**Kick-off: VTOL fixed-wing drone for survey hire**

A firm that rents out surveying equipment wants an electric mapping drone that takes off and lands vertically and cruises on a wing. Its customers work from field edges and quarry floors without a runway. They change every week, land hard and pack in a hurry. We plan for 120 aircraft a year.

What it must do:

- Carry a downward-looking camera of up to 250 g, 60 mm across the aircraft, 55 mm along it and 35 mm high.
- Map for 20 minutes at 18 m/s, with 2 minutes of hovering on top, on one battery charge.
- Weigh no more than 4 kg at take-off, payload included. The firm's pilots are cleared up to that mass.
- Have a hover thrust of at least 1.4 times the weight, with no single rotor short of its share.
- Span no more than 2.0 m. Packed for an estate car, no piece may be longer than 1.3 m.
- Withstand 4 g in flight.
- Survive a hard landing of 80 N upward on one landing point, or 64 N sideways when it drifts.
- Fly in dry weather from 0 to 40 °C.

What hire use adds:

- One person assembles it with hand tools in 10 minutes.
- Landing gear, motors and propellers can be replaced without cutting or gluing.
- A stop control on the outside makes every rotor dead, even when the flight computer has hung. The hand that reaches for it stays at least 120 mm from any blade's path.
- A lead put into the wrong socket must not be able to defeat that stop.

Layout, materials, processes and suppliers are open.

---

**What 4 kg asks of the wing and rotors**

I size at the limit: 4 kg is 39 N. Hover then needs 1.4 × 39 = 55 N of thrust. At 4 g each wing lifts 4 × 39 / 2 = 78 N. A span of 1,800 mm with a 230 mm centre chord gives 0.335 m². With a lift coefficient of 1.2 it stalls at √(2 × 39 / (1.225 × 0.335 × 1.2)) = 12.6 m/s, so an 18 m/s cruise has a 1.4 margin.

**Getting from hover to cruise**

| Layout | In its favour | Against it |
|---|---|---|
| Two tilting front rotors, one fixed rear lift rotor | Three motors; one propeller stands still in cruise | Two tilt drives |
| Four lift rotors and a cruise motor | Nothing tilts | Five motors and controllers; four stopped propellers drag throughout the 20 minutes |
| Tail-sitter | Fewest drives | The wing stands across the wind: 0.5 × 1.225 × 8² × 0.335 × 1.2 = 16 N at 8 m/s, 40% of the weight |

I take the first. The front motors sit on booms 293 mm from the centre, with pivots at station 133 (mm behind the nose). The 254 mm propellers then sweep back to station 260 in hover, just ahead of the wing. The 396 mm rear propeller hangs under the tail at station 737.

With the balance point near station 344, the rear rotor carries 211/604 = 35%, or 13.7 N, and each front one 12.8 N. They give about 20 N and 19 N, so the lowest ratio is 1.46 in 15 °C air.

Front motor torque is 9.55/550 × 19 A = 0.33 N·m, against the propeller's 0.32. The rear gives 9.55/370 × 15 A = 0.39, against 0.36.

**The tilt drive**

Tilt runs from 0 to 105°. The last 15° is for yaw: opposite tilt gives 2 × 12.8 × sin 15° × 0.293 = 1.9 N·m, well above the rear rotor's 0.36 N·m reaction.

Thrust passes through the pivot, so the servo holds mainly the motor's weight and gyroscopic moments, about 0.45 N·m at 4 g and a 2 rad/s turn. It is rated at 1.5 N·m and stalls at 1.9. Equal 14 mm cranks make a parallelogram. The crank stays 37° off dead centre at both ends of travel, which leaves an 8.5 mm lever.

A stall on the rear stop pushes the rod with 1.9 / 0.0083 = 230 N. A bare M2 rod, with 36 mm free between its clevises, buckles near 110 N, so a carbon sleeve stiffens it. Two flanged 4 × 8 × 3 bearings carry each cradle.

The stops lie 3° below cruise and 1° past full tilt. At the rear stop a blade tip still clears the boom by about 11 mm.

**A wing that comes off**

A one-piece wing breaks the 1.3 m limit. Each half slides onto two carbon tubes and is held by one M3 screw into its tongue. Its connector mates as it slides home.

The main tube is 16 × 14 mm. At 4 g it sees 78 N × 0.38 m = 30 N·m, or 30,000/166 = 180 MPa, which roll-wrapped carbon takes: it holds about 500. It ends 430 mm out. Beyond it, 6 × 1 mm carbon caps on a plywood web carry 36 N × 0.22 m = 7.9 N·m, or 7,900/21/6 = 63 MPa, under a tenth of a pultruded strip's strength.

The aileron needs about 0.04 N·m at 18 m/s, and its servo is rated at 0.4. The ruddervators are smaller and use the same servo.

**Skins and structure at 120 a year**

Hand-laid laminate would be lighter for its stiffness, but it ties up a mould for each of some 840 skins, shells and hatches a year. Injection moulding needs very large tools for 830 mm skins. I form thin sheet over a light skeleton.

| Pieces | Material | Process | What it asks of the shape |
|---|---|---|---|
| Fuselage shells, hatch | ASA, 1.0 mm | Vacuum forming, routing, drilling | 3° draft, one parting plane |
| Wing skins | ASA, 0.9 mm | Vacuum forming, routing | Split at the leading edge |
| Frames, ribs, spars, trays, shelf | Plywood, 3 and 2 mm | Laser cutting | Flat, with slots and tabs |
| Nose cap, hatch rim, magnet pad, fairings, tail, control surfaces, root ribs, aileron spars, hard points, seam and edge strips, motor pylon, servo covers, payload frame and plate | PA12 | Powder printing | Openings for loose powder |
| Legs | PA12 | Powder printing, lying down | Layers along the strut |
| Booms | 6063-T6 square tube, 37 × 1 mm | Sawing, milling, drilling, deburring | Notch open to the rear |
| Tilt frames, cradles | 6061-T6 | Milling | Cutter radii in the corners |
| Servo, motor and propeller plates | 6061-T6 | Laser cutting | Flat |
| Propeller nuts; pivot pins; pitot tube | 6061-T6; stainless 303; stainless 304 | Turning | Round about one axis |
| Power and autopilot boards | FR4 | Etching, placing | Keyed sockets |

Milling leaves the booms' edges sharp, and hands grip the booms at every packing. So every cut edge is deburred and rounded to about 0.3 mm.

**Landing on a raked leg**

The main feet stand at station 235, ahead of the balance point, and a tail foot at 979. The 64 N side load is the worse one for the hollow leg. Half-way down it gives 64 × 77 = 4,900 N·mm on 189 mm³, or 26 MPa, about half of what printed PA12 holds. Four M4 screws on metal sleeves hold each main leg, so a broken one is changed with a key.

**Power, leads and the stop**

Motors, servos, controllers, radios and the 22.2 V, 5 Ah battery are bought. The three controllers are limited to 25, 25 and 18 A. Each wing's power contacts carry 30 A.

The stop button on the left flank switches the motor rail in hardware. Out, or with its lead broken, the rail is dead. Its plug alone has seven ways, so no other lead can bridge it. Front motor leads cross the pivot in a loop that takes up the whole tilt.

Swapped wing leads would roll the aircraft into someone at take-off, and swapped tail leads would steer it wrongly once it flies on the wing. So the right and left wing leads have plugs with 8 and 9 ways, and the right and left tail leads 3 and 5, which no other plug on the boards has.

**Assembly and service**

1. Trays and two carbon longerons tie the frames, the motor pylon and the tail block into a keel, which is bonded into the lower shell.
2. The upper shell closes it; fairings and tail panels follow.
3. Each wing is closed round its ribs and loom. Its boom, with the tilt unit inside, slides on and is bolted.
4. In the field: push in the two wing tubes, slide on the wings, drive two lock screws, strap in the battery and plug it in, close the hatch, fit the propellers.

**Check against the brief**

| Target | Verdict |
|---|---|
| Payload 250 g, 60 × 55 × 35 mm | Size met: the bay's window is 64 × 58 mm, with 38 mm of height; a camera with a lens over 20 mm or other screw holes needs its own payload plate |
| 20 min at 18 m/s plus 2 min hover | To be tested; about 22 min of cruise at 4 kg if lift/drag is 8, the drive is 50% efficient and 80% of the charge is used |
| 4 kg | To be weighed; I budgeted 3.2 kg, but estimate 3.5, and 3.7 with full payload |
| Thrust 1.4 × weight | 1.46 at 4 kg in 15 °C air by calculation, but 1.46 × 288/313 = 1.34 at 40 °C: missed there, and only 1.45 at the estimated 3.7 kg; stronger motors or propellers have to be worked out, and their thrust tested down to a low battery |
| Span 2.0 m; packed 1.3 m | Met: 1.80 m; 1.154 m with the probe |
| 4 g | Tube and caps hold by calculation; joints to be tested |
| Landing 80 N, 64 N | Leg holds by calculation; whole path to be drop-tested |
| 0 to 40 °C, dry | To be tested |
| 10-minute assembly | To be tested; first the rear propeller's two screws must get a nylon patch like the lock screws', as their thread locker doesn't set in that time |
| Replaceable gear, motors, propellers | Met; all come off by screws, nuts, pins and plugs, a front motor together with its cradle; most of the screws then need fresh thread locker |
| Outside stop, even with a hung computer | Met by the circuit; to be tested |
| Hand 120 mm from blades | Missed; the button itself is about 140 mm away at full back tilt, but a hand on it comes closer. The button must move to the top of the fuselage above the wing, on a bracket from the main frame and out through a hole in the hatch, as the flank there has no room for it; its exact place has to be worked out with a whole hand on it, clear of the rear blades too |
| Wrong lead can't defeat stop | Met: only the stop's own plug has seven ways |
| 120 a year | Processes suit it; not costed |

**Weak spots I accept or must still cure**

- The power board may reach about 133 °C if 71 A could last. That current empties the battery in 5 × 3,600 / 71 = 254 s, and I expect about 70 °C in hover. So hot a board can burn a hand or start a fire: its motor rail needs thicker copper, sized and then tested at 71 A, in the closed fuselage and 40 °C air, until the battery is flat, at some cost in weight.
- Six hatch screws slow each battery change.
- Some signal plugs are alike. A swap damages no part but gives a wrong function, so the pre-flight check must catch it.
- The fairings run out to thin slivers that can chip.
- Two power board pins join solid copper and are hard to resolder.

I haven't yet put the button's move, the thicker copper, the stronger motors or propellers, or the rear propeller screws' nylon patches into the model below. All of them hold up its release, because each guards someone's hands or the people nearby.

design.py (build123d, millimetres) builds the pieces and their assembly, and ends with product, the parts list, where each made piece names the folder of its shop programs. Its other words: bodies: what moves as one, the first standing still; joins: how the copies of a body hold; joints: a tree, each at 0 in the pose drawn; stops: copies that meet at the end of a range; loops: pins that close a linkage; cables: drawn only; order: each copy with the way it comes from, and how far; show: about six seconds of the product at work; yearly: how many are made in a year; spec: the ratings, loads, sizes and flows of such a product; drives: what moves each axis; tools: tool points with their payload; balances: it walks, flies, swims or balances. Part 1 of 4:

FILE: design.py
"""VTOL fixed-wing drone: two tilting rotors ahead of the wing, a lift rotor under the tail boom, and a V-tail.

Airframe pieces have their origin at the nose tip, on the wing's chord plane: x to the right wing, y forward, z up.
A station is a distance behind the nose tip. Handed pieces are drawn for the right side."""

import functools
import math
from bisect import bisect

from build123d import *


RIGHT, LEFT = SIDES = (1, -1)
UPPER, LOWER = (1, -1)
DATUM = 145  # chord plane above the floor
BOND = 0.15  # glue line
SEAM = 0.09  # each shell's rim stands off the parting by half a glue line
PLY, RIB_PLY = 3, 2
CLEAR = {2: 2.2, 2.5: 2.9, 3: 3.4, 4: 4.5}  # clearance holes by thread
INSERT_LENGTH = {2: 4, 2.5: 4, 3: 4, 4: 6}
LIMITERS, LIMITER_LIP = {3: (4.6, 4, 6.5), 4: (6, 5, 9)}, 0.8  # sleeves that carry a screw's preload through nylon: across, long, flange
BUTTON_HEAD = {2.5: (4.7, 1.4, 1.5), 3: (5.7, 1.65, 2), 4: (7.6, 2.2, 2.5)}  # ISO 7380: across, high, key

# Fuselage rows: station, half width, height, depth
FUSELAGE = [(0, 2.8, 2.8, 2.8), (3, 6.8, 5.8, 7), (9, 11.8, 9.5, 12), (26, 19, 15.5, 21), (68, 30, 26, 37), (139, 43.5, 39, 56), (210, 52.5, 47, 66),
            (280, 56, 50, 70), (350, 55, 49, 69), (420, 50.5, 44, 63), (494, 43.5, 37, 52), (565, 36, 30, 41), (660, 29.5, 24, 31), (740, 25.5, 20, 26),
            (850, 21, 16, 22), (930, 18.5, 13, 20.5), (990, 15.5, 9, 17), (1030, 10.5, 7.5, 11), (1050, 5, 7, 5)]
FULLNESS, DRAFT = 2.5, 3
SHELL_WALL = 1.0
INSIDE = SHELL_WALL + BOND
SPIGOT_INSET = INSIDE + 0.3  # room for filled epoxy
NOSE_JOINT, TAIL_JOINT, TAIL_END, SPIGOT = 20, 900, FUSELAGE[-1][0], 10
VENTS, VENT_SIZE = (104, 515), (10, 26)  # cooling inlet and outlet in the belly
STRIP_LAP, STRIP_WALL, NOSE_STRIP_AT = 6, 0.9, 112  # strips behind the shells' seams
SWITCH_AT, SWITCH_X, SWITCH_D, SWITCH_BODY = 222, -51, 12, 16
PITOT_OUT, PITOT_LENGTH, PITOT_D, PITOT_BORE, STATIC_Z = 33, 60, 3, 1.8, -8
PITOT_NOSE, PITOT_TAIL = (2.3, 3), (2.6, 0.5)  # tapers: diameter at the end, length

# Hatch: cut from the upper shell by a plane that rises toward the tail
HATCH_AT, HATCH_Z, HATCH_SLOPE, HATCH_LENGTH, HATCH_GAP = 45, 8, 4, 365, 0.3
HATCH_SCREWS = [(65, 22.5), (180, 43), (268, 42)]  # station, distance from the centre line
RIM_WALL, RIM_LAP = 1.7, 6
MAGNET_D, MAGNET_H, MAGNET_AT, MAGNET_Z = 6, 3, 351, 4  # on the hatch plane

# Frames (station of the front face), trays and longerons
NOSE_FRAME, BATTERY_FRAME, MAIN_FRAME, REAR_FRAME, WAIST_FRAME = 83, 238, 323, 420, 560
BATTERY_FLOOR, POWER_FLOOR, AVIONICS_FLOOR, SHELF_TOP = -30, -14, -22, 16
TAB, TAB_PLAY = 24, 0.1
LONGERON_D, LONGERON_X, LONGERON_Z, LONGERON_END = 6, 11, 3, 912
BATTERY_SIZE, BATTERY_AT, VOLTS = (50, 150, 50), 162, 22.2  # between two frames, it balances the aircraft at 30% of the mean chord
STRAPS, STRAP_WIDTH, STRAP_THICK = (140, 195), 16, 1
# Upright power connectors: width, thickness, height of the socket, height of the plug on it, depth of its nose, pitch, hole in the board
XT90, XT30 = (21, 10.2, 17, 12, 10, 10.9, 5), (10.2, 5.2, 8, 9, 5, 5, 1.8)  # AMASS XT90 and XT30
STACK_AT, STACK_HOLES, LOW_POST, HIGH_POST = 376, 30.5, 6, 18  # 30.5 square: the usual autopilot pattern
BOARD, BOARD_CORNER, PILOT_BOARD, PILOT_HOLE, DAMPER_LIP = 1.6, 3, (54, 52), 4.3, 2
POWER_AT, POWER_BOARD, POWER_HOLES, POWER_HOLE = (BATTERY_FRAME + PLY + MAIN_FRAME) / 2, (62, 76), (52, 66), 3.2
POWER_Z, PILOT_Z = POWER_FLOOR + LOW_POST, AVIONICS_FLOOR + HIGH_POST + DAMPER_LIP
# Sockets and plugs, from each board's middle; the feeds are those of the right, the left and the rear motor
BATTERY_SOCKET, FEED_SOCKETS, RAIL_PLUG, PILOT_FEED, STOP_PLUG = (19, 3), [(13, -33), (-13, -33), (0, -33)], (15.5, 33.5), (0, 33.5), (-27, 6)
PILOT_PLUGS = {"right wing": (23, -5.4), "left wing": (-23, -6), "radio": (23, 6), "receiver": (-23, 6), "power": (-15, 22.3), "airspeed": (0, 22.3), "camera": (12, 22.3),
               "left tail": (-20, -22.3), "compass": (-10.5, -22.3), "satellites": (0, -22.3), "rear motor": (10.3, -22.3), "right tail": (20, -22.3)}
ESC_SIZE, REAR_ESC_AT, FRONT_ESC_AT, FRONT_LIMIT, REAR_LIMIT = (24, 30, 6.5), 359, 255, 25, 18  # the limits are amperes
COMPASS_SIZE = (11, 15, 4)  # in the tail, 240 from the nearest drive motor and 580 from the hatch's magnets
GNSS_SIZE, GNSS_AT = (28, 28, 9), 446
RADIO_SIZE, RECEIVER_SIZE, RADIO_X, RADIO_AT = (12, 30, 7), (12, 20, 5), 36, 393
AIRSPEED_SIZE, AIRSPEED_Z, BARB_X, BARB, HOSE_D = (22, 7, 16), -5, 4, 5, 4
BAY_SIZE, BAY_CORNER, BAY_TOP, BAY_SCREWS, BAY_WINDOW = (68, 76), 6, -54, (40, 67), (64, 58)  # under the power board, for a payload of 60 x 55 x 35
CAMERA_SIZE, LENS_D, CAMERA_SCREWS = (36, 36, 24), 20, 29

# Wing: leading edge rows are distance from the centre line, station
WING_ROOT, HALF_SPAN, TRAILING = 68, 900, 478
LEADING = [(0, 248), (740, 316), (802, 323), (829, 330), (847, 337), (865, 349), (877, 362), (885, 376), (891, 389), (897, 409), (900, 423)]
WING_FOIL = (0.13, 0.02, 0.4)  # NACA 2413: thickness, camber, half the trailing edge
CAMBER_AT = 0.4
SKIN_WALL = 0.9
UNDER_SKIN = SKIN_WALL + 2 * SEAM
# Root fairing rows: x at its nose, x at its tail, station of nose, of tail, swell
FAIRING = [(67.8, 67.8, 254, 478, 0), (63, 59, 252.5, 478.5, 0.5), (58.5, 51, 249, 481, 2), (54, 44, 243, 486, 4.5), (48, 36, 232, 497, 8)]
# Wing tubes: station, height, diameter, reach from the centre line
MAIN_TUBE, REAR_TUBE = TUBES = (335, 3.5, 16, 430), (415, 3, 8, 190)
SLEEVE_WALL, SLEEVE_PLAY = 0.55, 0.1
RIBS, ROOT_RIB, SPAR_AT, SPAR_END, REAR_SPAR_AT = (186, 426, 560, 720, 812), 4, 352, 846, 423
CAP_WIDTH, CAP_THICK, CAP_LENGTH = 6, 1, 600  # carbon caps on the spar's web; at their ends 4 g leave it 1 N m
EDGE_STRIPS, EDGE_SHARE, EDGE_WALL = (446, 820), 0.035, 1  # strips behind the leading edge's seam: outer ends, share of the chord
PLUG_AT, PLUG_Z, PLUG_SIZE, PLUG_HOLE = 380, 3, (26, 10), 16  # wing root connector
LOCK_AT, LOCK_X, LOCK_TONGUE, LOCK_WIDTH, LOCK_PLAY, LEAD_IN = 298, 62.5, (-3, 6), 11, 0.4, 1
LOCK_SEAT = LOCK_TONGUE[0] - LIMITERS[3][1]

# Control surfaces and their drives
AILERON_AT, AILERON_SPAN, AILERON_HINGE, AILERON_Z, AILERON_NOSE, AILERON_LUGS = 640, 320, 432, 2.4, 6.3, (-55, 55)
AILERON_RANGE, RUDDERVATOR_RANGE = (-22, 28), (-28, 20)
SHROUD, END_GAP, FLAP_WALL, HINGE_D, LUG = {UPPER: 3.8, LOWER: 4.2}, 0.7, 0.85, 2, 2.4
CHEEK_IN = AILERON_SPAN / 2 + END_GAP
LINK, ARM, ARM_THICK, LINK_PIN = 50, 12, 2.3, 2
CLEVIS_LENGTH, CLEVIS_WIDTH, CLEVIS_HEIGHT, CLEVIS_SLOT, CLEVIS_THROAT, ROD_GRIP = 18, 5, 4.4, 2.6, 10.5, 6
CLIP_GROOVE, CLIP_D, CLIP_THICK, CLIP_GAP = 1.5, 4, 0.4, 1.3  # DIN 6799
EYE, BUSH_D, HINGE_BUSH = LINK_PIN + 0.03, 3, 3  # horns and hinges are bushed in brass
SERVO_PLUG, SERVO_PLUG_OUT, SERVO_PLUG_Y = (5, 3, 5), 1.2, 1.5  # each servo's lead plugs into its case
SERVO_CASE, SERVO_TOP, SERVO_OFFSET, SERVO_LUGS = (21, 23.5, 8), -4, 6, 29.5  # 8 mm wing servo with flat lugs
COVER_X, COVER_WIDTH, COVER_THICK, COVER_SCREWS, SERVO_LUG_X, SERVO_LUG = (-35, 12), 37, 1.5, (-31, 8), -14, 1
WING_SERVO_DROP, WING_COVER_SLOPE, TAIL_SERVO_DROP = 4.1, 3.5, 1

# Tail: rows are distance along the panel, station
DIHEDRAL, TAIL_Z = 30, 7
TAIL_LEADING = [(0, 927), (200, 1011), (226, 1022), (237, 1028), (251, 1039), (261, 1050), (268, 1063), (275, 1082), (278, 1096)]
TAIL_TRAILING = [(0, 1064.5), (278, 1121)]
TAIL_FOIL, TAIL_WALL, TAIL_STUB, TAIL_SPAN = (0.11, 0, 0.45), 0.85, 26, TAIL_LEADING[-1][0]
TAIL_RODS, TAIL_ROD_D, TAIL_ROD_SPAN = (970, 1008), 4, (5, 65)
TAIL_HINGE, TAIL_HINGE_SWEEP, TAIL_HORN, RUDDERVATOR_ENDS, TAIL_HINGE_ROD = 1023, 15, 95, (-48, 142), (-64, 148)

# Booms and tilt units; y and z of a tilt unit count from its pivot
BOOM_X, PIVOT_AT, TILT_RANGE, OVERRUN = 293, 133, 105, 3  # the stops lie beyond both ends of the range, so that no trim error stalls the servo
REAR_OVERRUN = 1  # the rear stop lies closer, to keep the blades clear of the boom
BOOM_SIDE, BOOM_WALL, BOOM_TOP, BOOM_FRONT, BOOM_BACK, BOOM_TOP_END = 37, 1, 16, 155, 402, 301
BOOM_BOTTOM = BOOM_TOP - BOOM_SIDE
BOOM_FLOOR = BOOM_BOTTOM + BOOM_WALL
EAR_LENGTH, EAR_GAP, CUTTER_CORNER = 6, 25, 3.2
BOOM_SCREWS = [(x, y) for y in (-32, -47) for x in (-9.5, 9.5)]
SADDLE, SADDLE_WIDTH, SADDLE_WALL, SADDLE_FLANGE, WING_GAP = (290, 388), BOOM_SIDE - 2 * BOOM_WALL - 0.8, 2, 3, 0.8
BOOM_BOLTS, BOLT_X, BOOM_PLUG = (296, 382), 12, (14, 9)
BOOM_VENTS, BOOM_VENT_D = [(side * BOLT_X, -281) for side in SIDES], 8  # in the floor, behind the controller
NECK_HALF, NECK_R, NECK_NOSE, SLAB_HALF, SLAB_UNDER, WEB_HALF, FRAME_RAMP, FRAME_BACK = 9.5, 7, 3, 13, 9, 2.5, (-23, -27), -52
FRAME_TOP, FRAME_FOOT = BOOM_TOP - BOOM_WALL, BOOM_FLOOR + 3  # the frame hangs from the top wall, clear of the other three
FRAME_WINDOW, FRAME_WINDOW_AT = (12, 8), -18
PIVOT_D, BEARING_D, BEARING_WIDTH, BEARING_FLANGE, BOSS_D, BOSS_HALF = 4, 8, 3, 0.6, 5.5, 12.5  # bearings MF84ZZ
PRESS, BEARING_PRESS = 0.02, 0.01  # the bearing seats are N7
BOSS_FOOT, BREAK, KNOCK_OUT = 7, 0.3, 2.5  # the boss tapers to the inner ring; lead-in of the bores; hole behind the stop pin
CRADLE_HALF, CRADLE_PLATE, CRADLE_HIGH, HUB_R = BOSS_HALF + BEARING_WIDTH - BEARING_FLANGE, (14, 17), 14, 5.5
CRANK, CRANK_ANGLE, CRANK_WIDTH, CRANK_X = 14, 215.5, 5, CRADLE_HALF - ARM_THICK / 2
STOP_D, STOP_R, STOP_LENGTH = 4, 10.5, 12
STOP_ANGLE = CRANK_ANGLE - OVERRUN - math.degrees(math.asin((STOP_D + CRANK_WIDTH) / 2 / STOP_R))
TILT_SERVO_AT, TILT_SERVO_CASE, TILT_SERVO_TOP, TILT_SERVO_OFFSET, TILT_SERVO_HOLES = (-72, 2.5), (26, 40, 20), 9.5, 10, (48, 10)  # low-profile standard servo
TILT_LINK = math.hypot(*TILT_SERVO_AT)
PLATE, SERVO_PLATE, PLATE_SCREWS = 2, 3, [(-35, -4), (-46, -4)]
ROD_SLEEVE = 28  # keeps the tilt rod from buckling when the servo stalls on a stop
MR30_SIZE, MR30_AT, MR30_PLUG = (11.9, 12, 5.3), (-9, -32), 8  # AMASS MR30 motor connector in the boom's mouth
REAR_MR30_AT, PYLON_MR30_AT, PHASE_Z = 392, 729, -12  # two more: behind the rear motor's controller and in its pylon

# Motors and propellers; blade rows are radius, width ahead, width behind, pitch angle, rise, thickness
FRONT_MOTOR_D, FRONT_MOTOR_LENGTH, FRONT_SEAT, FRONT_HUB, SHAFT_D = 36, 42, 48, 9, 5
FRONT_MOTOR_HOLES = [(25, 45), (25, 225), (19, 135), (19, 315)]  # M3 on the 19 x 25 cross: circle, angle
NUT_FLATS, NUT_HEX, NUT_D, NUT_LENGTH, NUT_THREAD = 10, 4, 9, 18, 8
FRONT_BLADE = [(5, 4, 4, 25, 0, 0.5), (16, 6, 7, 32, 1, 0.26), (30, 9, 12, 30, 2, 0.14), (48, 11, 13, 24, 1.5, 0.11), (70, 10, 12, 19, 0, 0.1),
               (95, 7, 10, 15, -2, 0.1), (115, 3, 8, 13, -3.5, 0.1), (127, -1, 6, 12, -4.5, 0.14)]
REAR_AT, REAR_BLADE_ANGLE, REAR_HUB, REAR_PROP_HOLES = 737, -2.4, 5, 12
REAR_MOTOR_D, REAR_SEAT, REAR_MOTOR_HOLES = 46, 26, 25  # four M3 on a 25 circle
REAR_BLADE = [(9, 7, 7, 6, 0, 0.24), (30, 10, 15, 17, 0, 0.13), (58, 13, 21.5, 18, 0, 0.08), (85, 15, 17, 14, 0, 0.08), (120, 15.5, 12.5, 10, 0, 0.08),
              (156, 13.5, 10, 8, 0, 0.08), (182, 9, 7.5, 7, 0, 0.08), (198, 6, 6, 6, 0, 0.09)]
PYLON, PYLON_CORNER, PYLON_FOOT, PYLON_SCREWS = (28, 84), 6, -32, (15, 72)
REAR_BASE_D, REAR_LEAD_SLOT = 36, (13, 19, 31)  # the slot lies behind the base: width, nearest and furthest from the axis

# Legs
LEG_AT, FOOT_AT, LEG_BOLTS, LEG_ROOT = 330, 235, (2 * BOLT_X, 40), (9, 20)  # the main feet stand 110 ahead of the balance point
TAIL_LEG_AT, TAIL_FOOT_AT, TAIL_LEG_BOLTS, TAIL_LEG_ROOT = 975, 979, 50, (7, 17)
LEG_FLANGE, LEG_RIM, LEG_WALL, LEG_TIP, FOOT_D, FOOT_H = LIMITERS[4][1], 5.5, 1.3, (4, 7), 10, 3
LEG_LENGTH = DATUM + BOOM_BOTTOM - FOOT_H

HATCH_PLANE = Pos(0, -HATCH_AT, HATCH_Z) * Rot(-HATCH_SLOPE, 0, 0)
LEAN = math.tan(math.radians(DRAFT))


# ---------------------------------------------------------------- curves and skins

def through(rows, at):
    """The values at a place on smooth curves that pass through the rows and never overshoot them."""
    steps = [b[0] - a[0] for a, b in zip(rows, rows[1:])]
    rates = [[(v - u) / h for u, v in zip(a[1:], b[1:])] for a, b, h in zip(rows, rows[1:], steps)]
    between = [[3 * (g + h) * p * q / ((2 * g + h) * p + (g + 2 * h) * q) if p * q > 0 else 0 for p, q in zip(a, b)] for a, b, g, h in zip(rates, rates[1:], steps, steps[1:])]
    slopes = [rates[0], *between, rates[-1]]
    k = min(max(bisect([r[0] for r in rows], at) - 1, 0), len(steps) - 1)
    t, h = (at - rows[k][0]) / steps[k], steps[k]
    return [(1 + 2 * t) * (1 - t) ** 2 * a + t * (1 - t) ** 2 * h * p + t * t * (3 - 2 * t) * b + t * t * (t - 1) * h * q
            for a, b, p, q in zip(rows[k][1:], rows[k + 1][1:], slopes[k], slopes[k + 1])]


def polar(radius, angle):
    return radius * math.cos(math.radians(angle)), radius * math.sin(math.radians(angle))


def lines(*corners):
    return [Edge.make_line(a, b) for a, b in zip(corners, corners[1:])]


def hull_sizes(station, inset=0):
    sizes = zip(through(FUSELAGE, station), through(FUSELAGE, station - 0.5), through(FUSELAGE, station + 0.5))
    return [size - inset * math.hypot(1, after - before) for size, before, after in sizes]


def hull_width(station, z, inset=0):
    """The fuselage's half width at a height above the parting."""
    wide, high, deep = hull_sizes(station, inset)
    return (wide - LEAN * z) * (1 - (z / high) ** FULLNESS) ** (1 / FULLNESS)


def hull_point(station, turn, half=UPPER, inset=0):
    """A point of the fuselage: turn runs from 0 at the right rim to 180 at the left one."""
    wide, high, deep = hull_sizes(station, inset)
    across, up = polar(1, turn)
    full = (abs(across) ** FULLNESS + abs(up) ** FULLNESS) ** (-1 / FULLNESS)
    rise = (high if half == UPPER else deep) * up * full
    return Vector((wide - LEAN * rise) * across * full, -station, half * rise)


def hull_spot(station, x, half=UPPER):
    """A place on the fuselage, with z pointing out of it."""
    turn = min((k / 4 for k in range(721)), key=lambda t: abs(hull_point(station, t, half).X - x))
    along = hull_point(station - 1, turn, half) - hull_point(station + 1, turn, half)
    around = hull_point(station, turn - 1, half) - hull_point(station, turn + 1, half)
    return Plane(hull_point(station, turn, half), x_dir=around.normalized(), z_dir=around.cross(along) * half).location


def hull_arc(station, half, inset):
    points = [hull_point(station, 180 * k / 16, half, inset) for k in range(17)]
    step = (points[1] - points[0]).length
    return Edge.make_spline(points, [Vector(-LEAN, 0, half) * step, Vector(-LEAN, 0, -half) * step], parameters=list(range(17)), scale=False)


def hull_section(station, inset=0, half=0):
    """The whole outline, or one half with a skirt that runs on past the parting."""
    if not half:
        return Wire([hull_arc(station, h, inset) for h in (UPPER, LOWER)])
    arc, skirt = hull_arc(station, half, inset), 3 + inset
    right, left = arc @ 0 + Vector(LEAN, 0, -half) * skirt, arc @ 1 + Vector(-LEAN, 0, -half) * skirt
    return Wire([*lines(left, right, arc @ 0), arc, *lines(arc @ 1, left)])


@functools.cache
def hull(start, end, inset=0, half=0):
    count = max(round((end - start) / 12), 7)
    return Solid.make_loft([hull_section(start + (end - start) * k / count, inset, half) for k in range(count + 1)])


def foil_point(u, chord, half, foil):
    """Distance behind the nose and height of a NACA four-digit section; u squared is the share of the chord."""
    thick, camber, edge = foil
    f = u * u
    swell = 5 * thick * (0.2969 * u - 0.126 * f - 0.3516 * f ** 2 + 0.2843 * f ** 3 - 0.1036 * f ** 4)
    mean = camber * (1 - ((f - CAMBER_AT) / (CAMBER_AT if f < CAMBER_AT else 1 - CAMBER_AT)) ** 2)
    return chord * f, chord * (mean + half * swell) + half * edge * f


def foil_arc(x, lead, trail, half, foil, inset=0, reach=1):
    """One face of an airfoil, from its nose back to a share of the chord, drawn in by inset."""
    chord, points = trail - lead, []
    for u in (k / 14 * math.sqrt(reach) for k in range(15)):
        (back, z), (back_0, z_0), (back_1, z_1) = (foil_point(v, chord, half, foil) for v in (u, u - 1e-4, u + 1e-4))
        sink = inset * (back_1 - back_0) / math.hypot(back_1 - back_0, z_1 - z_0)
        points.append(Vector(x, -(lead + back + inset * (1 - u) ** 3), z - half * (min(sink, 0.7 * abs(z)) if u < 0.5 else sink)))
    return Edge.make_spline(points, parameters=list(range(15)))


def foil_section(x, lead, trail, foil, inset=0, reach=1):
    top, bottom = (foil_arc(x, lead, trail, half, foil, inset, reach) for half in (UPPER, LOWER))
    return Wire([top, *lines(top @ 1, bottom @ 1), bottom])


def leading(rows, x, inset=0):
    """The station of a leading edge; where it sweeps round, a wall's inside lies further back."""
    return through(rows, x)[0] + inset * (math.hypot(1, through(rows, x + 0.5)[0] - through(rows, x - 0.5)[0]) - 1)


def toward_tip(start, end, count=30):
    """Places for sections, ever closer as the tip rounds off."""
    return [end - (end - start) * (0.96 * (1 - k / count) ** 2.6 + 0.04 * (1 - k / count)) for k in range(count + 1)]


def wing_height(x, station, half, inset=0):
    lead = leading(LEADING, x)
    return foil_point(math.sqrt((station - lead) / (TRAILING - lead)), TRAILING - lead, half, WING_FOIL)[1] - half * inset


@functools.cache
def wing_half(half, start, end, inset=0):
    """One half of the wing, with a skirt that runs on past the parting."""
    sections, skirt = [], 3 + inset
    for x in toward_tip(start, end):
        arc = foil_arc(x, leading(LEADING, x, inset), TRAILING, half, WING_FOIL, inset)
        past = arc @ 1 + Vector(0, -2, -half * 0.3) if inset else arc @ 1 + Vector(0, -0.1, -half)
        sections.append(Wire([arc, *lines(arc @ 1, past, Vector(x, past.Y - LEAN * skirt, -half * skirt), arc @ 0 + Vector(0, LEAN, -half) * skirt, arc @ 0)]))
    return Solid.make_loft(sections)


def wing_section(x, inset=UNDER_SKIN, reach=0.92):
    return foil_section(x, leading(LEADING, x), TRAILING, WING_FOIL, inset, reach)


def wing_room(start, end):
    """What may be bonded between the skins."""
    return Solid.make_loft([wing_section(start), wing_section(end)], ruled=True)


def tail_section(u, inset=0):
    return foil_section(u, leading(TAIL_LEADING, u, inset), through(TAIL_TRAILING, u)[0], TAIL_FOIL, inset, 0.88 if inset else 1)


def fairing_section(nose_x, tail_x, lead, trail, swell):
    thick, camber, edge = WING_FOIL
    yaw = math.degrees(math.atan2(nose_x - tail_x, trail - lead))
    outline = foil_section(0, 0, math.hypot(nose_x - tail_x, trail - lead), (thick + 1.4 * swell / (trail - lead), camber, edge + swell / 2))
    return Pos(nose_x, -lead) * Rot(0, 0, -yaw) * outline


def flap_section(x, nose, chord, drop, inset=0):
    """A control surface across its hinge: a round nose, and a wedge to the trailing edge. With inset, the room in it."""
    r, edge = nose - inset, 0.45
    share = (r - 0.3) / (nose - edge) if inset else 1
    top, bottom = (Vector(x, -chord * share, -drop * share + half * (0.3 if inset else edge)) for half in (UPPER, LOWER))
    crown = (Vector(x, 0, r) + top) / 2 + Vector(0, 0, 0.06 * nose)
    return Wire([Edge.make_three_point_arc((x, 0, -r), (x, r, 0), (x, 0, r)), Edge.make_three_point_arc((x, 0, r), crown, top), *lines(top, bottom, (x, 0, -r))])


def blade(rows):
    sections = []
    for radius, ahead, behind, pitch, rise, thick in rows:
        chord = (ahead + behind) / math.cos(math.radians(pitch))
        outline = foil_section(0, -chord / 2, chord / 2, (thick, 0.02, 0.15))
        sections.append(Pos(radius, (ahead - behind) / 2, rise) * Rot(pitch, 0, 0) * outline)
    return Solid.make_loft(sections)


# ---------------------------------------------------------------- places

def tail_place(side):
    """A tail panel's own frame: x along its span."""
    return Pos(0, 0, TAIL_Z) * Rot(0, -side * DIHEDRAL, 0)


def tail_hinge(side=RIGHT):
    """A ruddervator's hinge at its horn, in the panel's frame."""
    return Pos(0, -TAIL_HINGE) * Rot(0, 0, -side * TAIL_HINGE_SWEEP) * Pos(side * TAIL_HORN, 0)


def aileron_hinge(side=RIGHT):
    return Pos(side * AILERON_AT, -AILERON_HINGE, AILERON_Z)


def servo_axis(drop):
    """A surface servo's output, from the hinge: one link's length ahead of it."""
    return Pos(0, math.sqrt(LINK ** 2 - drop ** 2), -drop)


def cover_place(drop, slope=0):
    """The middle of a servo cover's inner face, from the hinge."""
    return servo_axis(drop) * Rot(-slope, 0, 0) * Pos(0, -SERVO_OFFSET, -SERVO_CASE[2] / 2)


def ruddervator_size(x):
    """Nose radius and chord of a ruddervator at a place along its hinge."""
    at = (tail_hinge() * Pos(x, 0)).position
    lead, trail = leading(TAIL_LEADING, at.X), through(TAIL_TRAILING, at.X)[0]
    nose = foil_point(math.sqrt((-at.Y - lead) / (trail - lead)), trail - lead, UPPER, TAIL_FOIL)[1]
    sweep = (TAIL_TRAILING[1][1] - TAIL_TRAILING[0][1]) / TAIL_SPAN
    along, aside = polar(1, TAIL_HINGE_SWEEP)
    return nose, (trail + at.Y) / (along + aside * sweep)


def grid(width, length):
    return [(x * width / 2, y * length / 2) for y in (1, -1) for x in (1, -1)]


WING_COVER = aileron_hinge() * cover_place(WING_SERVO_DROP, WING_COVER_SLOPE)
TAIL_COVER = tail_hinge() * cover_place(TAIL_SERVO_DROP)
HATCH_SPOTS = [hull_spot(station, side * x) for station, x in HATCH_SCREWS for side in SIDES]
SWITCH_SPOT = hull_spot(SWITCH_AT, SWITCH_X, LOWER)


# ---------------------------------------------------------------- shared features

def patch(x0, x1, y0, y1, corner=0, mode=Mode.ADD):
    """A rectangle between limits, in the open sketch."""
    with Locations(((x0 + x1) / 2, (y0 + y1) / 2)):
        if corner:
            RectangleRounded(abs(x1 - x0), abs(y1 - y0), corner, mode=mode)
        else:
            Rectangle(abs(x1 - x0), abs(y1 - y0), mode=mode)


def slab(x0, x1, y0, y1, z0, z1, mode=Mode.ADD, at=Location()):
    """A box between limits, in the open part."""
    with Locations(at * Pos((x0 + x1) / 2, (y0 + y1) / 2, (z0 + z1) / 2)):
        Box(abs(x1 - x0), abs(y1 - y0), abs(z1 - z0), mode=mode)


def post(places, d, z0, z1, mode=Mode.ADD):
    """Cylinders along the z of each place, in the open part."""
    with Locations(*((p if isinstance(p, Location) else Pos(*p)) * Pos(0, 0, (z0 + z1) / 2) for p in places)):
        Cylinder(d / 2, abs(z1 - z0), mode=mode)


def bore(places, d, z0, z1):
    post(places, d, z0, z1, Mode.SUBTRACT)


def along_x(y=0, z=0):
    return Pos(0, y, z) * Rot(0, 90, 0)


def along_y(x=0, z=0):
    return Pos(x, 0, z) * Rot(-90, 0, 0)


def insert_holes(places, thread):
    """Seats for heat-set inserts whose faces lie at the places, with room below for the screw's tip."""
    bore(places, thread + 1, 3, -INSERT_LENGTH[thread])
    bore(places, thread + 0.4, 0, -INSERT_LENGTH[thread] - 3)


def sleeve_d(tube):
    return tube[2] + SLEEVE_PLAY + 2 * SLEEVE_WALL


def mirrored(piece):
    with BuildPart() as left:
        add(piece.mirror(Plane.YZ))
    return left.part


def round_corners(sketch, places, radius):
    fillet([sketch.vertices().sort_by_distance(p)[0] for p in places], radius)


# ---------------------------------------------------------------- fuselage

@functools.cache
def half_shell(half):
    with BuildPart() as shell:
        add(hull(NOSE_JOINT, TAIL_JOINT, 0, half))
        add(hull(NOSE_JOINT - 1, TAIL_JOINT + 1, SHELL_WALL, half), mode=Mode.SUBTRACT)
        split(bisect_by=Plane.XY.offset(half * SEAM), keep=Keep.TOP if half == UPPER else Keep.BOTTOM)
    return shell.part


SIDE_HOLES = [(*MAIN_TUBE[:2], 17.5), (*REAR_TUBE[:2], 9.5), (PLUG_AT, PLUG_Z, PLUG_HOLE)]  # station, height, diameter; the first two locate the sleeves


def side_holes():
    for station, z, d in SIDE_HOLES:
        bore([along_x(-station, z)], d, -WING_ROOT, WING_ROOT)


def make_upper_shell():
    with BuildPart() as shell:
        add(half_shell(UPPER))
        slab(-WING_ROOT, WING_ROOT, 0, -HATCH_LENGTH, 0, 60, Mode.SUBTRACT, HATCH_PLANE)
        side_holes()
    return shell.part


BELLY_WINDOWS = [(POWER_AT, *BAY_SIZE, BAY_CORNER), (REAR_AT, PYLON[0] + 0.4, PYLON[1] + 0.4, PYLON_CORNER + 0.2), *((at, *VENT_SIZE, 4) for at in VENTS)]


def make_lower_shell():
    with BuildPart() as shell:
        add(half_shell(LOWER))
        with BuildSketch():
            for station, width, length, corner in BELLY_WINDOWS:
                with Locations((0, -station)):
                    RectangleRounded(width, length, corner)
        extrude(amount=-DATUM, mode=Mode.SUBTRACT)
        side_holes()
        bore([SWITCH_SPOT], SWITCH_D + 0.2, 3, -3)
    return shell.part


def make_hatch():
    """Drawn on its own cutting plane."""
    with BuildPart() as hatch:
        add(HATCH_PLANE.inverse() * half_shell(UPPER))
        slab(-WING_ROOT, WING_ROOT, -HATCH_GAP, HATCH_GAP - HATCH_LENGTH, HATCH_GAP, 60, Mode.INTERSECT)
        bore([HATCH_PLANE.inverse() * spot for spot in HATCH_SPOTS], CLEAR[2.5], 3, -3)
    return hatch.part


HATCH_INSERTS = [spot * Pos(0, 0, -1.5) for spot in HATCH_SPOTS]
MAGNET_PLACE = HATCH_PLANE * Pos(0, -MAGNET_AT, MAGNET_Z)


def make_hatch_rim():
    """Bonded under the opening's edge: the hatch's lip, its six inserts, a ledge for its magnet, and a skirt behind the shells' seam"""
    start, end = HATCH_AT - 15, HATCH_AT + HATCH_LENGTH + 15
    with BuildPart() as rim:
        slab(-WING_ROOT, WING_ROOT, RIM_LAP, -HATCH_LENGTH - RIM_LAP, -RIM_LAP, 60)
        slab(-WING_ROOT, WING_ROOT, -RIM_LAP, RIM_LAP - HATCH_LENGTH, RIM_LAP, 61, Mode.SUBTRACT)
        for spot in HATCH_SPOTS:
            x, y, z = (HATCH_PLANE.inverse() * spot).position
            slab(0.8 * x, math.copysign(WING_ROOT, x), y - 4, y + 4, 0, z)
        slab(-WING_ROOT, WING_ROOT, RIM_LAP - 1 - HATCH_AT, BOND - NOSE_STRIP_AT, -STRIP_LAP, HATCH_Z, at=HATCH_PLANE.inverse())
        add(HATCH_PLANE.inverse() * hull(start - 1, end + 1, INSIDE + RIM_WALL), mode=Mode.SUBTRACT)
        post([HATCH_PLANE.inverse() * spot for spot in HATCH_SPOTS], 10, 0, -7.5)
        slab(-7, 7, 6 - MAGNET_AT, -HATCH_LENGTH, MAGNET_Z - MAGNET_H - 1.3, MAGNET_Z - 0.1)
        slab(-7, 7, RIM_LAP - 1 - HATCH_LENGTH, -HATCH_LENGTH, MAGNET_Z - 1, 20)
        add(HATCH_PLANE.inverse() * hull(start, end, INSIDE), mode=Mode.INTERSECT)
        insert_holes([HATCH_PLANE.inverse() * place for place in HATCH_INSERTS], 2.5)
        bore([(0, -MAGNET_AT, MAGNET_Z)], MAGNET_D + 0.1, 0, -MAGNET_H - 0.1)
    return rim.part


def make_magnet_pad():
    """Holds the hatch's tail down"""
    with BuildPart() as pad:
        with BuildSketch(Plane.XY.offset(0.1)):
            RectangleRounded(22, 12, 3)
        extrude(amount=15)
        add(MAGNET_PLACE.inverse() * hull(HATCH_AT + MAGNET_AT - 20, HATCH_AT + MAGNET_AT + 20, INSIDE, UPPER), mode=Mode.INTERSECT)
        bore([(0, 0)], MAGNET_D + 0.1, 0, MAGNET_H + 0.1)
    return pad.part


def make_nose_cap():
    with BuildPart() as cap:
        add(hull(0, NOSE_JOINT - BOND))
        add(hull(NOSE_JOINT - 1, NOSE_JOINT + SPIGOT, SPIGOT_INSET))
        bore([along_y()], PITOT_D + 0.1, 1, -NOSE_JOINT - SPIGOT)
        bore([along_y()], 8, 8 - NOSE_JOINT, -NOSE_JOINT - SPIGOT)  # room for the hose on the tube
        bore([along_y(0, STATIC_Z)], 2.5, 5 - NOSE_JOINT, -NOSE_JOINT)  # the static ports' passage
        bore([along_y(0, STATIC_Z)], HOSE_D, -NOSE_JOINT, -NOSE_JOINT - SPIGOT)  # seat for the static hose
        bore([along_x(4 - NOSE_JOINT, STATIC_Z)], 1.5, -20, 20)  # static ports
    return cap.part


def make_pitot_tube():
    with BuildPart() as tube:
        with BuildSketch(Plane.XZ):
            Polygon((PITOT_BORE / 2, 0), (PITOT_BORE / 2, -PITOT_LENGTH), (PITOT_TAIL[0] / 2, -PITOT_LENGTH), (PITOT_D / 2, PITOT_TAIL[1] - PITOT_LENGTH),
                    (PITOT_D / 2, -PITOT_NOSE[1]), (PITOT_NOSE[0] / 2, 0), align=None)
        revolve(axis=Axis.Z)
    return tube.part


def tongue_section(play=0):
    """The lock's tongue, seen along the span."""
    with BuildSketch() as section:
        patch(-LOCK_AT - LOCK_WIDTH / 2 - play, -LOCK_AT + LOCK_WIDTH / 2 + play, LOCK_TONGUE[0] - play, LOCK_TONGUE[1] + play)
    return section.sketch


@functools.cache
def make_right_fairing():
    """The blend between fuselage and wing: it carries the sleeves, the socket and the lock."""
    with BuildPart() as fairing:
        add(Solid.make_loft([fairing_section(*row) for row in FAIRING]))
        add(hull(FAIRING[-1][2] - 10, FAIRING[-1][3] + 10, -BOND), mode=Mode.SUBTRACT)
        with BuildSketch(Plane.YZ) as hollow:
            add(Plane.YZ.to_local_coords(Pos(-WING_ROOT, 0) * Face(wing_section(WING_ROOT, 1.3, 0.9))))
            for station, width in ((LOCK_AT, LOCK_WIDTH + 6), (MAIN_TUBE[0], 20), (PLUG_AT, PLUG_SIZE[0] + 3), (REAR_TUBE[0], 12)):
                patch(-station - width / 2, -station + width / 2, -30, 30, mode=Mode.SUBTRACT)
        extrude(hollow.sketch, amount=WING_ROOT, dir=(1, 0, 0), mode=Mode.SUBTRACT)
        for tube in TUBES:
            bore([along_x(-tube[0], tube[1])], sleeve_d(tube) + 0.2, 0, WING_ROOT)
        slab(0, WING_ROOT, -PLUG_AT - PLUG_SIZE[0] / 2 - 0.1, -PLUG_AT + PLUG_SIZE[0] / 2 + 0.1, PLUG_Z - PLUG_SIZE[1] / 2 - 0.1, PLUG_Z + PLUG_SIZE[1] / 2 + 0.1, Mode.SUBTRACT)
        for x0, x1, flare in ((0, FAIRING[0][0] - LEAD_IN, 0), (FAIRING[0][0] - LEAD_IN, WING_ROOT, 45)):  # the tongue's slot and its mouth
            with BuildSketch(Plane.YZ.offset(x0)):
                add(tongue_section(LOCK_PLAY))
            extrude(amount=x1 - x0, taper=-flare, mode=Mode.SUBTRACT)
        bore([(LOCK_X, -LOCK_AT)], LIMITERS[3][0] + 0.2, 0, -20)
        bore([(LOCK_X, -LOCK_AT)], LIMITERS[3][2] + 0.5, LOCK_SEAT, -20)
    return fairing.part


def make_left_fairing():
    return mirrored(make_right_fairing())


def seam_strip(start, end):
    """Laps both shells from inside, and stands in the frames' notches; turned over, it fits the left side"""
    sections = []
    for station in (start + (end - start) * k / 20 for k in range(21)):
        outer, inner = ([Vector(hull_width(station, abs(z), inset), -station, z) for z in (STRIP_LAP * k / 2 for k in range(-2, 3))] for inset in (INSIDE, INSIDE + STRIP_WALL))
        arcs = [Edge.make_three_point_arc(*face[k:k + 3]) for face in (outer, inner[::-1]) for k in (0, 2)]
        sections.append(Wire([*arcs[:2], *lines(outer[-1], inner[-1]), *arcs[2:], *lines(inner[0], outer[0])]))
    with BuildPart() as strip:
        add(Solid.make_loft(sections))
    return strip.part


def make_nose_seam_strip():
    return seam_strip(NOSE_STRIP_AT, MAIN_FRAME + PLY)


def make_waist_seam_strip():
    return seam_strip(REAR_FRAME, MOTOR_FRAMES[0] + PLY / 2)


def make_tail_seam_strip():
    return seam_strip(MOTOR_FRAMES[0] + PLY / 2 + BOND, TAIL_JOINT - SPIGOT - 1)


def frame_blank(station, strip=STRIP_WALL):
    """The fuselage's inside at the smaller of a frame's two faces, laid flat, and notched for what lies behind the seams."""
    at = min((station, station + PLY), key=lambda s: sum(through(FUSELAGE, s)))
    with BuildSketch() as blank:
        add(Face(Plane.XZ.offset(at).to_local_coords(hull_section(at, INSIDE))))
        for side in SIDES:
            patch(side * (hull_width(at, STRIP_LAP, INSIDE + strip) - TAB_PLAY), side * WING_ROOT, -STRIP_LAP - TAB_PLAY, STRIP_LAP + TAB_PLAY, mode=Mode.SUBTRACT)
    return blank.sketch


def tab_slot(top, thick, width=TAB):
    patch(-width / 2 - TAB_PLAY, width / 2 + TAB_PLAY, top - thick - TAB_PLAY, top + TAB_PLAY, mode=Mode.SUBTRACT)


def longeron_holes():
    with Locations(*((side * LONGERON_X, LONGERON_Z) for side in SIDES)):
        Circle(LONGERON_D / 2 + 0.1, mode=Mode.SUBTRACT)


def make_nose_frame():
    with BuildPart() as frame:
        with BuildSketch():
            add(frame_blank(NOSE_FRAME, RIM_WALL + 0.3))
            patch(-WING_ROOT, WING_ROOT, 3.5, 60, mode=Mode.SUBTRACT)
            patch(-18, 18, -24, -15, 4, Mode.SUBTRACT)
            tab_slot(BATTERY_FLOOR, PLY)
        extrude(amount=PLY)
    return frame.part


def make_battery_frame():
    """Carries two trays; its upstand is the battery's rear stop"""
    with BuildPart() as frame:
        with BuildSketch():
            add(frame_blank(BATTERY_FRAME))
            patch(-WING_ROOT, WING_ROOT, POWER_FLOOR + 5, 60, mode=Mode.SUBTRACT)
            for side in SIDES:
                patch(side * 22, side * WING_ROOT, BATTERY_FLOOR + 4, 60, 5, Mode.SUBTRACT)
            patch(-24, 24, -58, -40, 6, Mode.SUBTRACT)
            tab_slot(BATTERY_FLOOR, PLY)
            tab_slot(POWER_FLOOR, RIB_PLY)
        extrude(amount=PLY)
    return frame.part


def make_main_frame():
    with BuildPart() as frame:
        with BuildSketch():
            add(frame_blank(MAIN_FRAME))
            patch(-WING_ROOT, WING_ROOT, 19, 60, mode=Mode.SUBTRACT)
            patch(-42, 42, 1, 13, 4, Mode.SUBTRACT)
            patch(-28, 28, -55, -31, 10, Mode.SUBTRACT)
            for side in SIDES:
                patch(side * 18, side * 45, -20, -4, 5, Mode.SUBTRACT)
            tab_slot(POWER_FLOOR, RIB_PLY)
            tab_slot(AVIONICS_FLOOR, RIB_PLY)
        extrude(amount=PLY)
    return frame.part


TRAY_WAIST = 56


def make_rear_frame():
    with BuildPart() as frame:
        with BuildSketch():
            add(frame_blank(REAR_FRAME))
            patch(-40, 40, AVIONICS_FLOOR + 2, -4, 4, Mode.SUBTRACT)
            patch(-TRAY_WAIST / 2 - TAB_PLAY, TRAY_WAIST / 2 + TAB_PLAY, AVIONICS_FLOOR - RIB_PLY, AVIONICS_FLOOR + 3, mode=Mode.SUBTRACT)
            patch(-24, 24, -52, -30, 9, Mode.SUBTRACT)
            patch(-20, 20, SHELF_TOP, 32, 4, Mode.SUBTRACT)
            patch(-TAB / 2 - TAB_PLAY, TAB / 2 + TAB_PLAY, SHELF_TOP - RIB_PLY, SHELF_TOP + 1, mode=Mode.SUBTRACT)
            for side in SIDES:
                patch(side * 24, side * 40, 1, 18, 5, Mode.SUBTRACT)
            longeron_holes()
        extrude(amount=PLY)
    return frame.part


def make_waist_frame():
    with BuildPart() as frame:
        with BuildSketch():
            add(frame_blank(WAIST_FRAME))
            patch(-26, 26, -18, -4, 5, Mode.SUBTRACT)
            patch(-17, 17, 10, 21, 5, Mode.SUBTRACT)
            tab_slot(AVIONICS_FLOOR, RIB_PLY)
            longeron_holes()
        extrude(amount=PLY)
    return frame.part


MOTOR_FRAMES = (REAR_AT - PYLON[1] / 2 - PLY, REAR_AT + PYLON[1] / 2)
TAIL_WAY = (-8, 8, -16, -3, 4)  # the leads' way down the tail boom


def motor_frame(station):
    with BuildPart() as frame:
        with BuildSketch():
            add(frame_blank(station))
            patch(*TAIL_WAY, Mode.SUBTRACT)
            longeron_holes()
        extrude(amount=PLY)
    return frame.part


def make_front_motor_frame():
    return motor_frame(MOTOR_FRAMES[0])


def make_rear_motor_frame():
    return motor_frame(MOTOR_FRAMES[1])


def both_sides(half_outline):
    """A plan outline from (half width, station) rows."""
    Polygon(*((-x, -s) for x, s in half_outline), *((x, -s) for x, s in half_outline[::-1]), align=None)


def make_battery_tray():
    front = NOSE_FRAME + PLY
    with BuildPart() as tray:
        with BuildSketch():
            both_sides([(TAB / 2, NOSE_FRAME), (TAB / 2, front), (16, front), (28, 120), (32, 160), (32, BATTERY_FRAME), (TAB / 2, BATTERY_FRAME), (TAB / 2, BATTERY_FRAME + PLY)])
            with Locations(*((side * (BATTERY_SIZE[0] / 2 + 10), -at) for at in STRAPS for side in SIDES)):
                RectangleRounded(20, STRAP_WIDTH + 6, 2, mode=Mode.SUBTRACT)
            patch(-12, 12, -112, -222, 8, Mode.SUBTRACT)
        extrude(amount=PLY)
    return tray.part


STACK, POWER_POSTS = [(x, y - STACK_AT) for x, y in grid(STACK_HOLES, STACK_HOLES)], [(x, y - POWER_AT) for x, y in grid(*POWER_HOLES)]


def make_power_tray():
    """Carries the power board above the payload, and braces the battery's stop"""
    front, half = BATTERY_FRAME + PLY, POWER_BOARD[0] / 2
    with BuildPart() as tray:
        with BuildSketch():
            both_sides([(TAB / 2, BATTERY_FRAME), (TAB / 2, front), (half, front), (half, MAIN_FRAME), (TAB / 2, MAIN_FRAME), (TAB / 2, MAIN_FRAME + PLY)])
            with Locations(*POWER_POSTS):
                Circle(CLEAR[3] / 2, mode=Mode.SUBTRACT)
            patch(10 - half, half - 10, -front - 13, 13 - MAIN_FRAME, 8, Mode.SUBTRACT)
        extrude(amount=RIB_PLY)
    return tray.part


def make_avionics_tray():
    front = MAIN_FRAME + PLY
    with BuildPart() as tray:
        with BuildSketch():
            both_sides([(TAB / 2, MAIN_FRAME), (TAB / 2, front), (24, front), (44, 375), (44, REAR_FRAME), (TRAY_WAIST / 2, REAR_FRAME), (TRAY_WAIST / 2, 470),
                        (18, WAIST_FRAME), (TAB / 2, WAIST_FRAME), (TAB / 2, WAIST_FRAME + PLY)])
            with Locations(*STACK):
                Circle(CLEAR[3] / 2, mode=Mode.SUBTRACT)
            patch(-13, 13, -435, -548, 8, Mode.SUBTRACT)
        extrude(amount=RIB_PLY)
    return tray.part


def make_receiver_shelf():
    with BuildPart() as shelf:
        with BuildSketch():
            both_sides([(TAB / 2, REAR_FRAME), (TAB / 2, REAR_FRAME + PLY), (18, REAR_FRAME + PLY), (15, GNSS_AT + GNSS_SIZE[1] / 2 + 1)])
        extrude(amount=RIB_PLY)
    return shelf.part


def make_motor_pylon():
    """Rides on the longerons between two frames, and stands out through the belly"""
    width, length = PYLON
    longerons = [along_y(side * LONGERON_X, LONGERON_Z) for side in SIDES]
    with BuildPart() as pylon:
        with BuildSketch(Plane.XY.offset(PYLON_FOOT)):
            RectangleRounded(width, length, PYLON_CORNER)
            RectangleRounded(width - 3, length - 3, PYLON_CORNER - 1.5, mode=Mode.SUBTRACT)
        extrude(amount=LONGERON_Z + 2 - PYLON_FOOT)
        with BuildSketch(Plane.XY.offset(PYLON_FOOT)):
            RectangleRounded(width - 1, length - 1, PYLON_CORNER - 0.5)
            Rectangle(width, PYLON_SCREWS[1] - 9, mode=Mode.SUBTRACT)
        extrude(amount=6)
        post(longerons, LONGERON_D + 2.6, -length / 2, length / 2)
        bore(longerons, LONGERON_D + 0.2, -length, length)
        with BuildSketch(Plane.XZ):
            patch(*TAIL_WAY)
        extrude(amount=length, both=True, mode=Mode.SUBTRACT)
        shelf, socket = PHASE_Z - MR30_SIZE[2] / 2, REAR_AT - PYLON_MR30_AT
        slab(1 - width / 2, width / 2 - 1, socket, socket + MR30_SIZE[1], shelf - 1.5, shelf)
        insert_holes([Pos(x, y, PYLON_FOOT) * Rot(180, 0, 0) for x, y in grid(*PYLON_SCREWS)], 3)
    return pylon.part


REAR_MOTOR_SCREWS = [polar(REAR_MOTOR_HOLES / 2, 45 + 90 * k) for k in range(4)]

def make_motor_plate():
    width, near, far = REAR_LEAD_SLOT
    with BuildPart() as plate:
        with BuildSketch():
            RectangleRounded(*PYLON, PYLON_CORNER)
            with Locations(*REAR_MOTOR_SCREWS, *grid(*PYLON_SCREWS)):
                Circle(CLEAR[3] / 2, mode=Mode.SUBTRACT)
            Circle(4.5, mode=Mode.SUBTRACT)
            patch(-width / 2, width / 2, -near, -far, 2, Mode.SUBTRACT)
        extrude(amount=PLATE)
    return plate.part


def belly(inset):
    """The lower fuselage round the payload bay, from the bay's middle."""
    return Pos(0, POWER_AT) * hull(POWER_AT - 50, POWER_AT + 50 + inset, inset, LOWER)


def make_payload_frame():
    width, length = BAY_SIZE
    with BuildPart() as frame:
        with BuildSketch(Plane.XY.offset(BAY_TOP + 1.5)):
            RectangleRounded(width + 6, length + 5, BAY_CORNER + 2)
        extrude(amount=-25)
        add(belly(INSIDE), mode=Mode.INTERSECT)
        with BuildSketch(Plane.XY.offset(BAY_TOP)):
            RectangleRounded(width + 0.4, length + 0.4, BAY_CORNER)
        extrude(amount=-25, mode=Mode.SUBTRACT)
        with BuildSketch():
            RectangleRounded(*BAY_WINDOW, 2)
        extrude(amount=-DATUM, mode=Mode.SUBTRACT)
        post(grid(*BAY_SCREWS), 8, BAY_TOP + 1, BAY_TOP + 5)
        insert_holes([Pos(x, y, BAY_TOP) * Rot(180, 0, 0) for x, y in grid(*BAY_SCREWS)], 2.5)
    return frame.part


CAMERA_HOLES = [(side * CAMERA_SCREWS / 2, 0) for side in SIDES]
BAY_SEAT = BAY_TOP - 2


def make_payload_plate():
    """Flush with the belly; the camera looks down through it"""
    width, length = BAY_SIZE
    screws = grid(*BAY_SCREWS) + CAMERA_HOLES
    with BuildPart() as plate:
        with BuildSketch(Plane.XY.offset(BAY_TOP)):
            RectangleRounded(width - 0.8, length - 0.8, BAY_CORNER - 0.4)
        extrude(amount=-25)
        add(belly(1.3), mode=Mode.SUBTRACT)
        post(screws, 8, BAY_TOP, BAY_TOP - 25)
        post([(0, 0)], LENS_D + 3.6, BAY_TOP, BAY_TOP - 25)
        add(belly(0), mode=Mode.INTERSECT)
        bore([(0, 0)], LENS_D + 0.8, 0, -DATUM)
        bore(screws, CLEAR[2.5], 0, -DATUM)
        bore(screws, 5.4, BAY_SEAT, -DATUM)
    return plate.part


def strut(bolts, root, ahead):
    """A hollow streamlined leg under a flange; root: its half width and half length there; ahead: how far its foot stands forward"""
    top, bottom = -LEG_FLANGE, 4 - LEG_LENGTH
    slant = math.hypot(1, ahead / (top - bottom))
    with BuildPart() as leg:
        with BuildSketch():
            RectangleRounded(2 * max(bolts[0][0] + LEG_RIM, root[0] + 1), 2 * (bolts[0][1] + LEG_RIM), LEG_RIM)
        extrude(amount=-LEG_FLANGE)
        for wall, ends, mode in ((0, (top, bottom), Mode.ADD), (LEG_WALL, (1, bottom + 4), Mode.SUBTRACT)):
            for z in ends:
                share = (top - z) / (top - bottom)
                width, length = (a + (b - a) * share for a, b in zip(root, LEG_TIP))
                with BuildSketch(Plane.XY.offset(z)):
                    with Locations((0, ahead * share)):
                        Ellipse(width - wall, length - wall * slant)
            loft(mode=mode)
        with BuildSketch(Plane.XY.offset(bottom)):
            with Locations((0, ahead)):
                SlotOverall(20, FOOT_D + 2, rotation=90)
        extrude(amount=-LEG_LENGTH - bottom)
        bore(bolts, LIMITERS[4][0] + 0.2, 0, top)
    return leg.part


MAIN_LEG_HOLES, TAIL_LEG_HOLES = grid(*LEG_BOLTS), [(0, side * TAIL_LEG_BOLTS / 2) for side in SIDES]


def make_leg():
    """Raked forward under a boom, on four bolts"""
    return strut(MAIN_LEG_HOLES, LEG_ROOT, LEG_AT - FOOT_AT)


def make_tail_leg():
    """Its flange closes the compass's pocket"""
    return strut(TAIL_LEG_HOLES, TAIL_LEG_ROOT, TAIL_LEG_AT - TAIL_FOOT_AT)


# ---------------------------------------------------------------- wing

AILERON_CUT = {half: (AILERON_AT - CHEEK_IN, AILERON_AT + CHEEK_IN, ahead - AILERON_HINGE, -TRAILING - 20, 1.5) for half, ahead in SHROUD.items()}
COVER_CUT = (AILERON_AT + COVER_X[0] - 0.4, AILERON_AT + COVER_X[1] + 0.4, WING_COVER.position.Y - COVER_WIDTH / 2 - 0.5, WING_COVER.position.Y + COVER_WIDTH / 2 + 0.5, 3)
SADDLE_CUT = (BOOM_X - SADDLE_WIDTH / 2 - 0.3, BOOM_X + SADDLE_WIDTH / 2 + 0.3, 0.3 - SADDLE[0], -0.3 - SADDLE[1], 3.3)


@functools.cache
def wing_skin(half):
    with BuildPart() as skin:
        add(wing_half(half, WING_ROOT, HALF_SPAN))
        add(wing_half(half, WING_ROOT - 1, HALF_SPAN - SKIN_WALL, SKIN_WALL), mode=Mode.SUBTRACT)
        split(bisect_by=Plane.XY.offset(half * SEAM), keep=Keep.TOP if half == UPPER else Keep.BOTTOM)
        with BuildSketch():
            patch(*AILERON_CUT[half])
            if half == LOWER:
                patch(*COVER_CUT)
                patch(*SADDLE_CUT)
        extrude(amount=30, both=True, mode=Mode.SUBTRACT)
    return skin.part


def make_right_upper_skin():
    return wing_skin(UPPER)


def make_right_lower_skin():
    return wing_skin(LOWER)


def make_left_upper_skin():
    return mirrored(wing_skin(UPPER))


def make_left_lower_skin():
    return mirrored(wing_skin(LOWER))


def wing_inside(x, inset=UNDER_SKIN):
    return Face(Plane.YZ.offset(x).to_local_coords(wing_section(x, inset)))


def rib_blank(x, end=TRAILING, start=0):
    """The wing's inside at x, laid flat, between two stations."""
    with BuildSketch() as blank:
        add(wing_inside(x))
        patch(-start, -end, -30, 30, mode=Mode.INTERSECT)
        for tube in TUBES:
            if x < tube[3]:
                with Locations((-tube[0], tube[1])):
                    Circle(sleeve_d(tube) / 2 + 0.1, mode=Mode.SUBTRACT)
    return blank.sketch


def rib_window(x, start, end, rail=2.5):
    """A round-ended window between two stations, in the open sketch."""
    top, bottom = (pick(wing_height(x, s, half, UNDER_SKIN + rail) for s in (start + 3, end - 3)) for pick, half in ((min, UPPER), (max, LOWER)))
    with Locations((-(start + end) / 2, (top + bottom) / 2)):
        SlotOverall(end - start, top - bottom, mode=Mode.SUBTRACT)


def spar_notch(x, station):
    """Ribs are notched from below, the spars from above."""
    patch(TAB_PLAY - station, -station - RIB_PLY - TAB_PLAY, -30, spar_middle(x, station), mode=Mode.SUBTRACT)


def spar_middle(x, station):
    return round(sum(wing_height(x, station, half) for half in (UPPER, LOWER)) / 2, 1)


def spar_edge(x, station, half, width=RIB_PLY, sunk=0):
    """The height at which something of a width, centred on a spar, comes within a glue line of the skin; or so much further in."""
    return half * min(half * wing_height(x, station + (RIB_PLY + side * width) / 2, half, UNDER_SKIN + sunk) for side in SIDES)


SPAR_START = WING_ROOT + ROOT_RIB
CAP_END, CAP_SLOT = SPAR_START + CAP_LENGTH, [side * (CAP_WIDTH / 2 + BOND) - SPAR_AT - RIB_PLY / 2 for side in SIDES]
AILERON_SPAR, AILERON_WEB = AILERON_HINGE - 10, 2.2
REAR_SPAR_END = AILERON_AT - CHEEK_IN - LUG - BOND


def behind_edge_strip(x):
    lead = leading(LEADING, x)
    return lead + EDGE_SHARE * (TRAILING - lead) + 1


def rib(x):
    """Its nose is a tongue in the leading edge's strip"""
    outer = x + RIB_PLY
    with BuildPart() as piece:
        with BuildSketch():
            add(wing_inside(outer, UNDER_SKIN + EDGE_WALL + BOND))
            patch(0, -behind_edge_strip(outer) - 1, -30, 30, mode=Mode.INTERSECT)
            add(rib_blank(outer, AILERON_SPAR - AILERON_WEB - TAB_PLAY if abs(x - AILERON_AT) < CHEEK_IN else TRAILING, behind_edge_strip(outer)))
            spar_notch(x, SPAR_AT)
            if x < REAR_SPAR_END:
                spar_notch(x, REAR_SPAR_AT)
            if x < CAP_END:
                for half in (UPPER, LOWER):
                    patch(*CAP_SLOT, spar_edge(outer, SPAR_AT, half, CAP_WIDTH, CAP_THICK + TAB_PLAY), half * 30, mode=Mode.SUBTRACT)
            rib_window(outer, SPAR_AT + 12, 402)
            nose, web = leading(LEADING, outer) + 12, MAIN_TUBE[0] - 14 if x < MAIN_TUBE[3] else SPAR_AT - 6
            if web - nose > 18:
                rib_window(outer, nose, web)
        extrude(amount=RIB_PLY)
    return piece.part


def make_inner_rib():
    return rib(RIBS[0])


def make_sleeve_rib():
    return rib(RIBS[1])


def make_middle_rib():
    return rib(RIBS[2])


def make_outer_rib():
    return rib(RIBS[3])


def make_tip_rib():
    return rib(RIBS[4])


def spar_band(end, *edges):
    """A face between two curves along the span, from the root rib on; each curve is given by the sizes of a spar's edge."""
    places = [SPAR_START + (end - SPAR_START) * k / 30 for k in range(31)]
    with BuildSketch() as band:
        with BuildLine():
            first, second = (Spline(*((x, spar_edge(x, *edge)) for x in places)) for edge in edges)
            Line(first @ 0, second @ 0)
            Line(first @ 1, second @ 1)
        make_face()
    return band.sketch


def spar_web(station, end, capped=False):
    with BuildPart() as spar:
        with BuildSketch():
            add(spar_band(end, (station, UPPER, RIB_PLY, -TAB_PLAY if capped else 0), (station, LOWER)))  # past the caps, the upper skin is pressed onto the web
            for half in (UPPER, LOWER) if capped else ():
                add(spar_band(CAP_END + 1, (station, half, CAP_WIDTH, -5), (station, half, CAP_WIDTH, CAP_THICK + TAB_PLAY)), mode=Mode.SUBTRACT)
            for x in RIBS:
                if x < end:
                    patch(x - TAB_PLAY, x + RIB_PLY + TAB_PLAY, spar_middle(x, station), 30, mode=Mode.SUBTRACT)
        extrude(amount=RIB_PLY)
    return spar.part


def make_wing_spar():
    """The web between the two carbon caps"""
    return spar_web(SPAR_AT, SPAR_END, capped=True)


def make_rear_spar():
    """From the root rib to the aileron spar; it halves the skins' widest panels"""
    return spar_web(REAR_SPAR_AT, REAR_SPAR_END)


def edge_strip(start, end):
    """A channel in the wing's nose: both skins are pressed onto it and bonded"""
    with BuildPart() as strip:
        for inset, share, past, mode in ((UNDER_SKIN, EDGE_SHARE, 0, Mode.ADD), (UNDER_SKIN + EDGE_WALL, 2 * EDGE_SHARE, 1, Mode.SUBTRACT)):
            places = [start - past + (end - start + 2 * past) * k / 16 for k in range(17)]
            add(Solid.make_loft([foil_section(x, leading(LEADING, x, inset), TRAILING, WING_FOIL, inset, share) for x in places]), mode=mode)
    return strip.part


@functools.cache
def make_right_inner_edge_strip():
    return edge_strip(SPAR_START + BOND, EDGE_STRIPS[0])


@functools.cache
def make_right_outer_edge_strip():
    return edge_strip(EDGE_STRIPS[0] + BOND, EDGE_STRIPS[1])


def make_left_inner_edge_strip():
    return mirrored(make_right_inner_edge_strip())
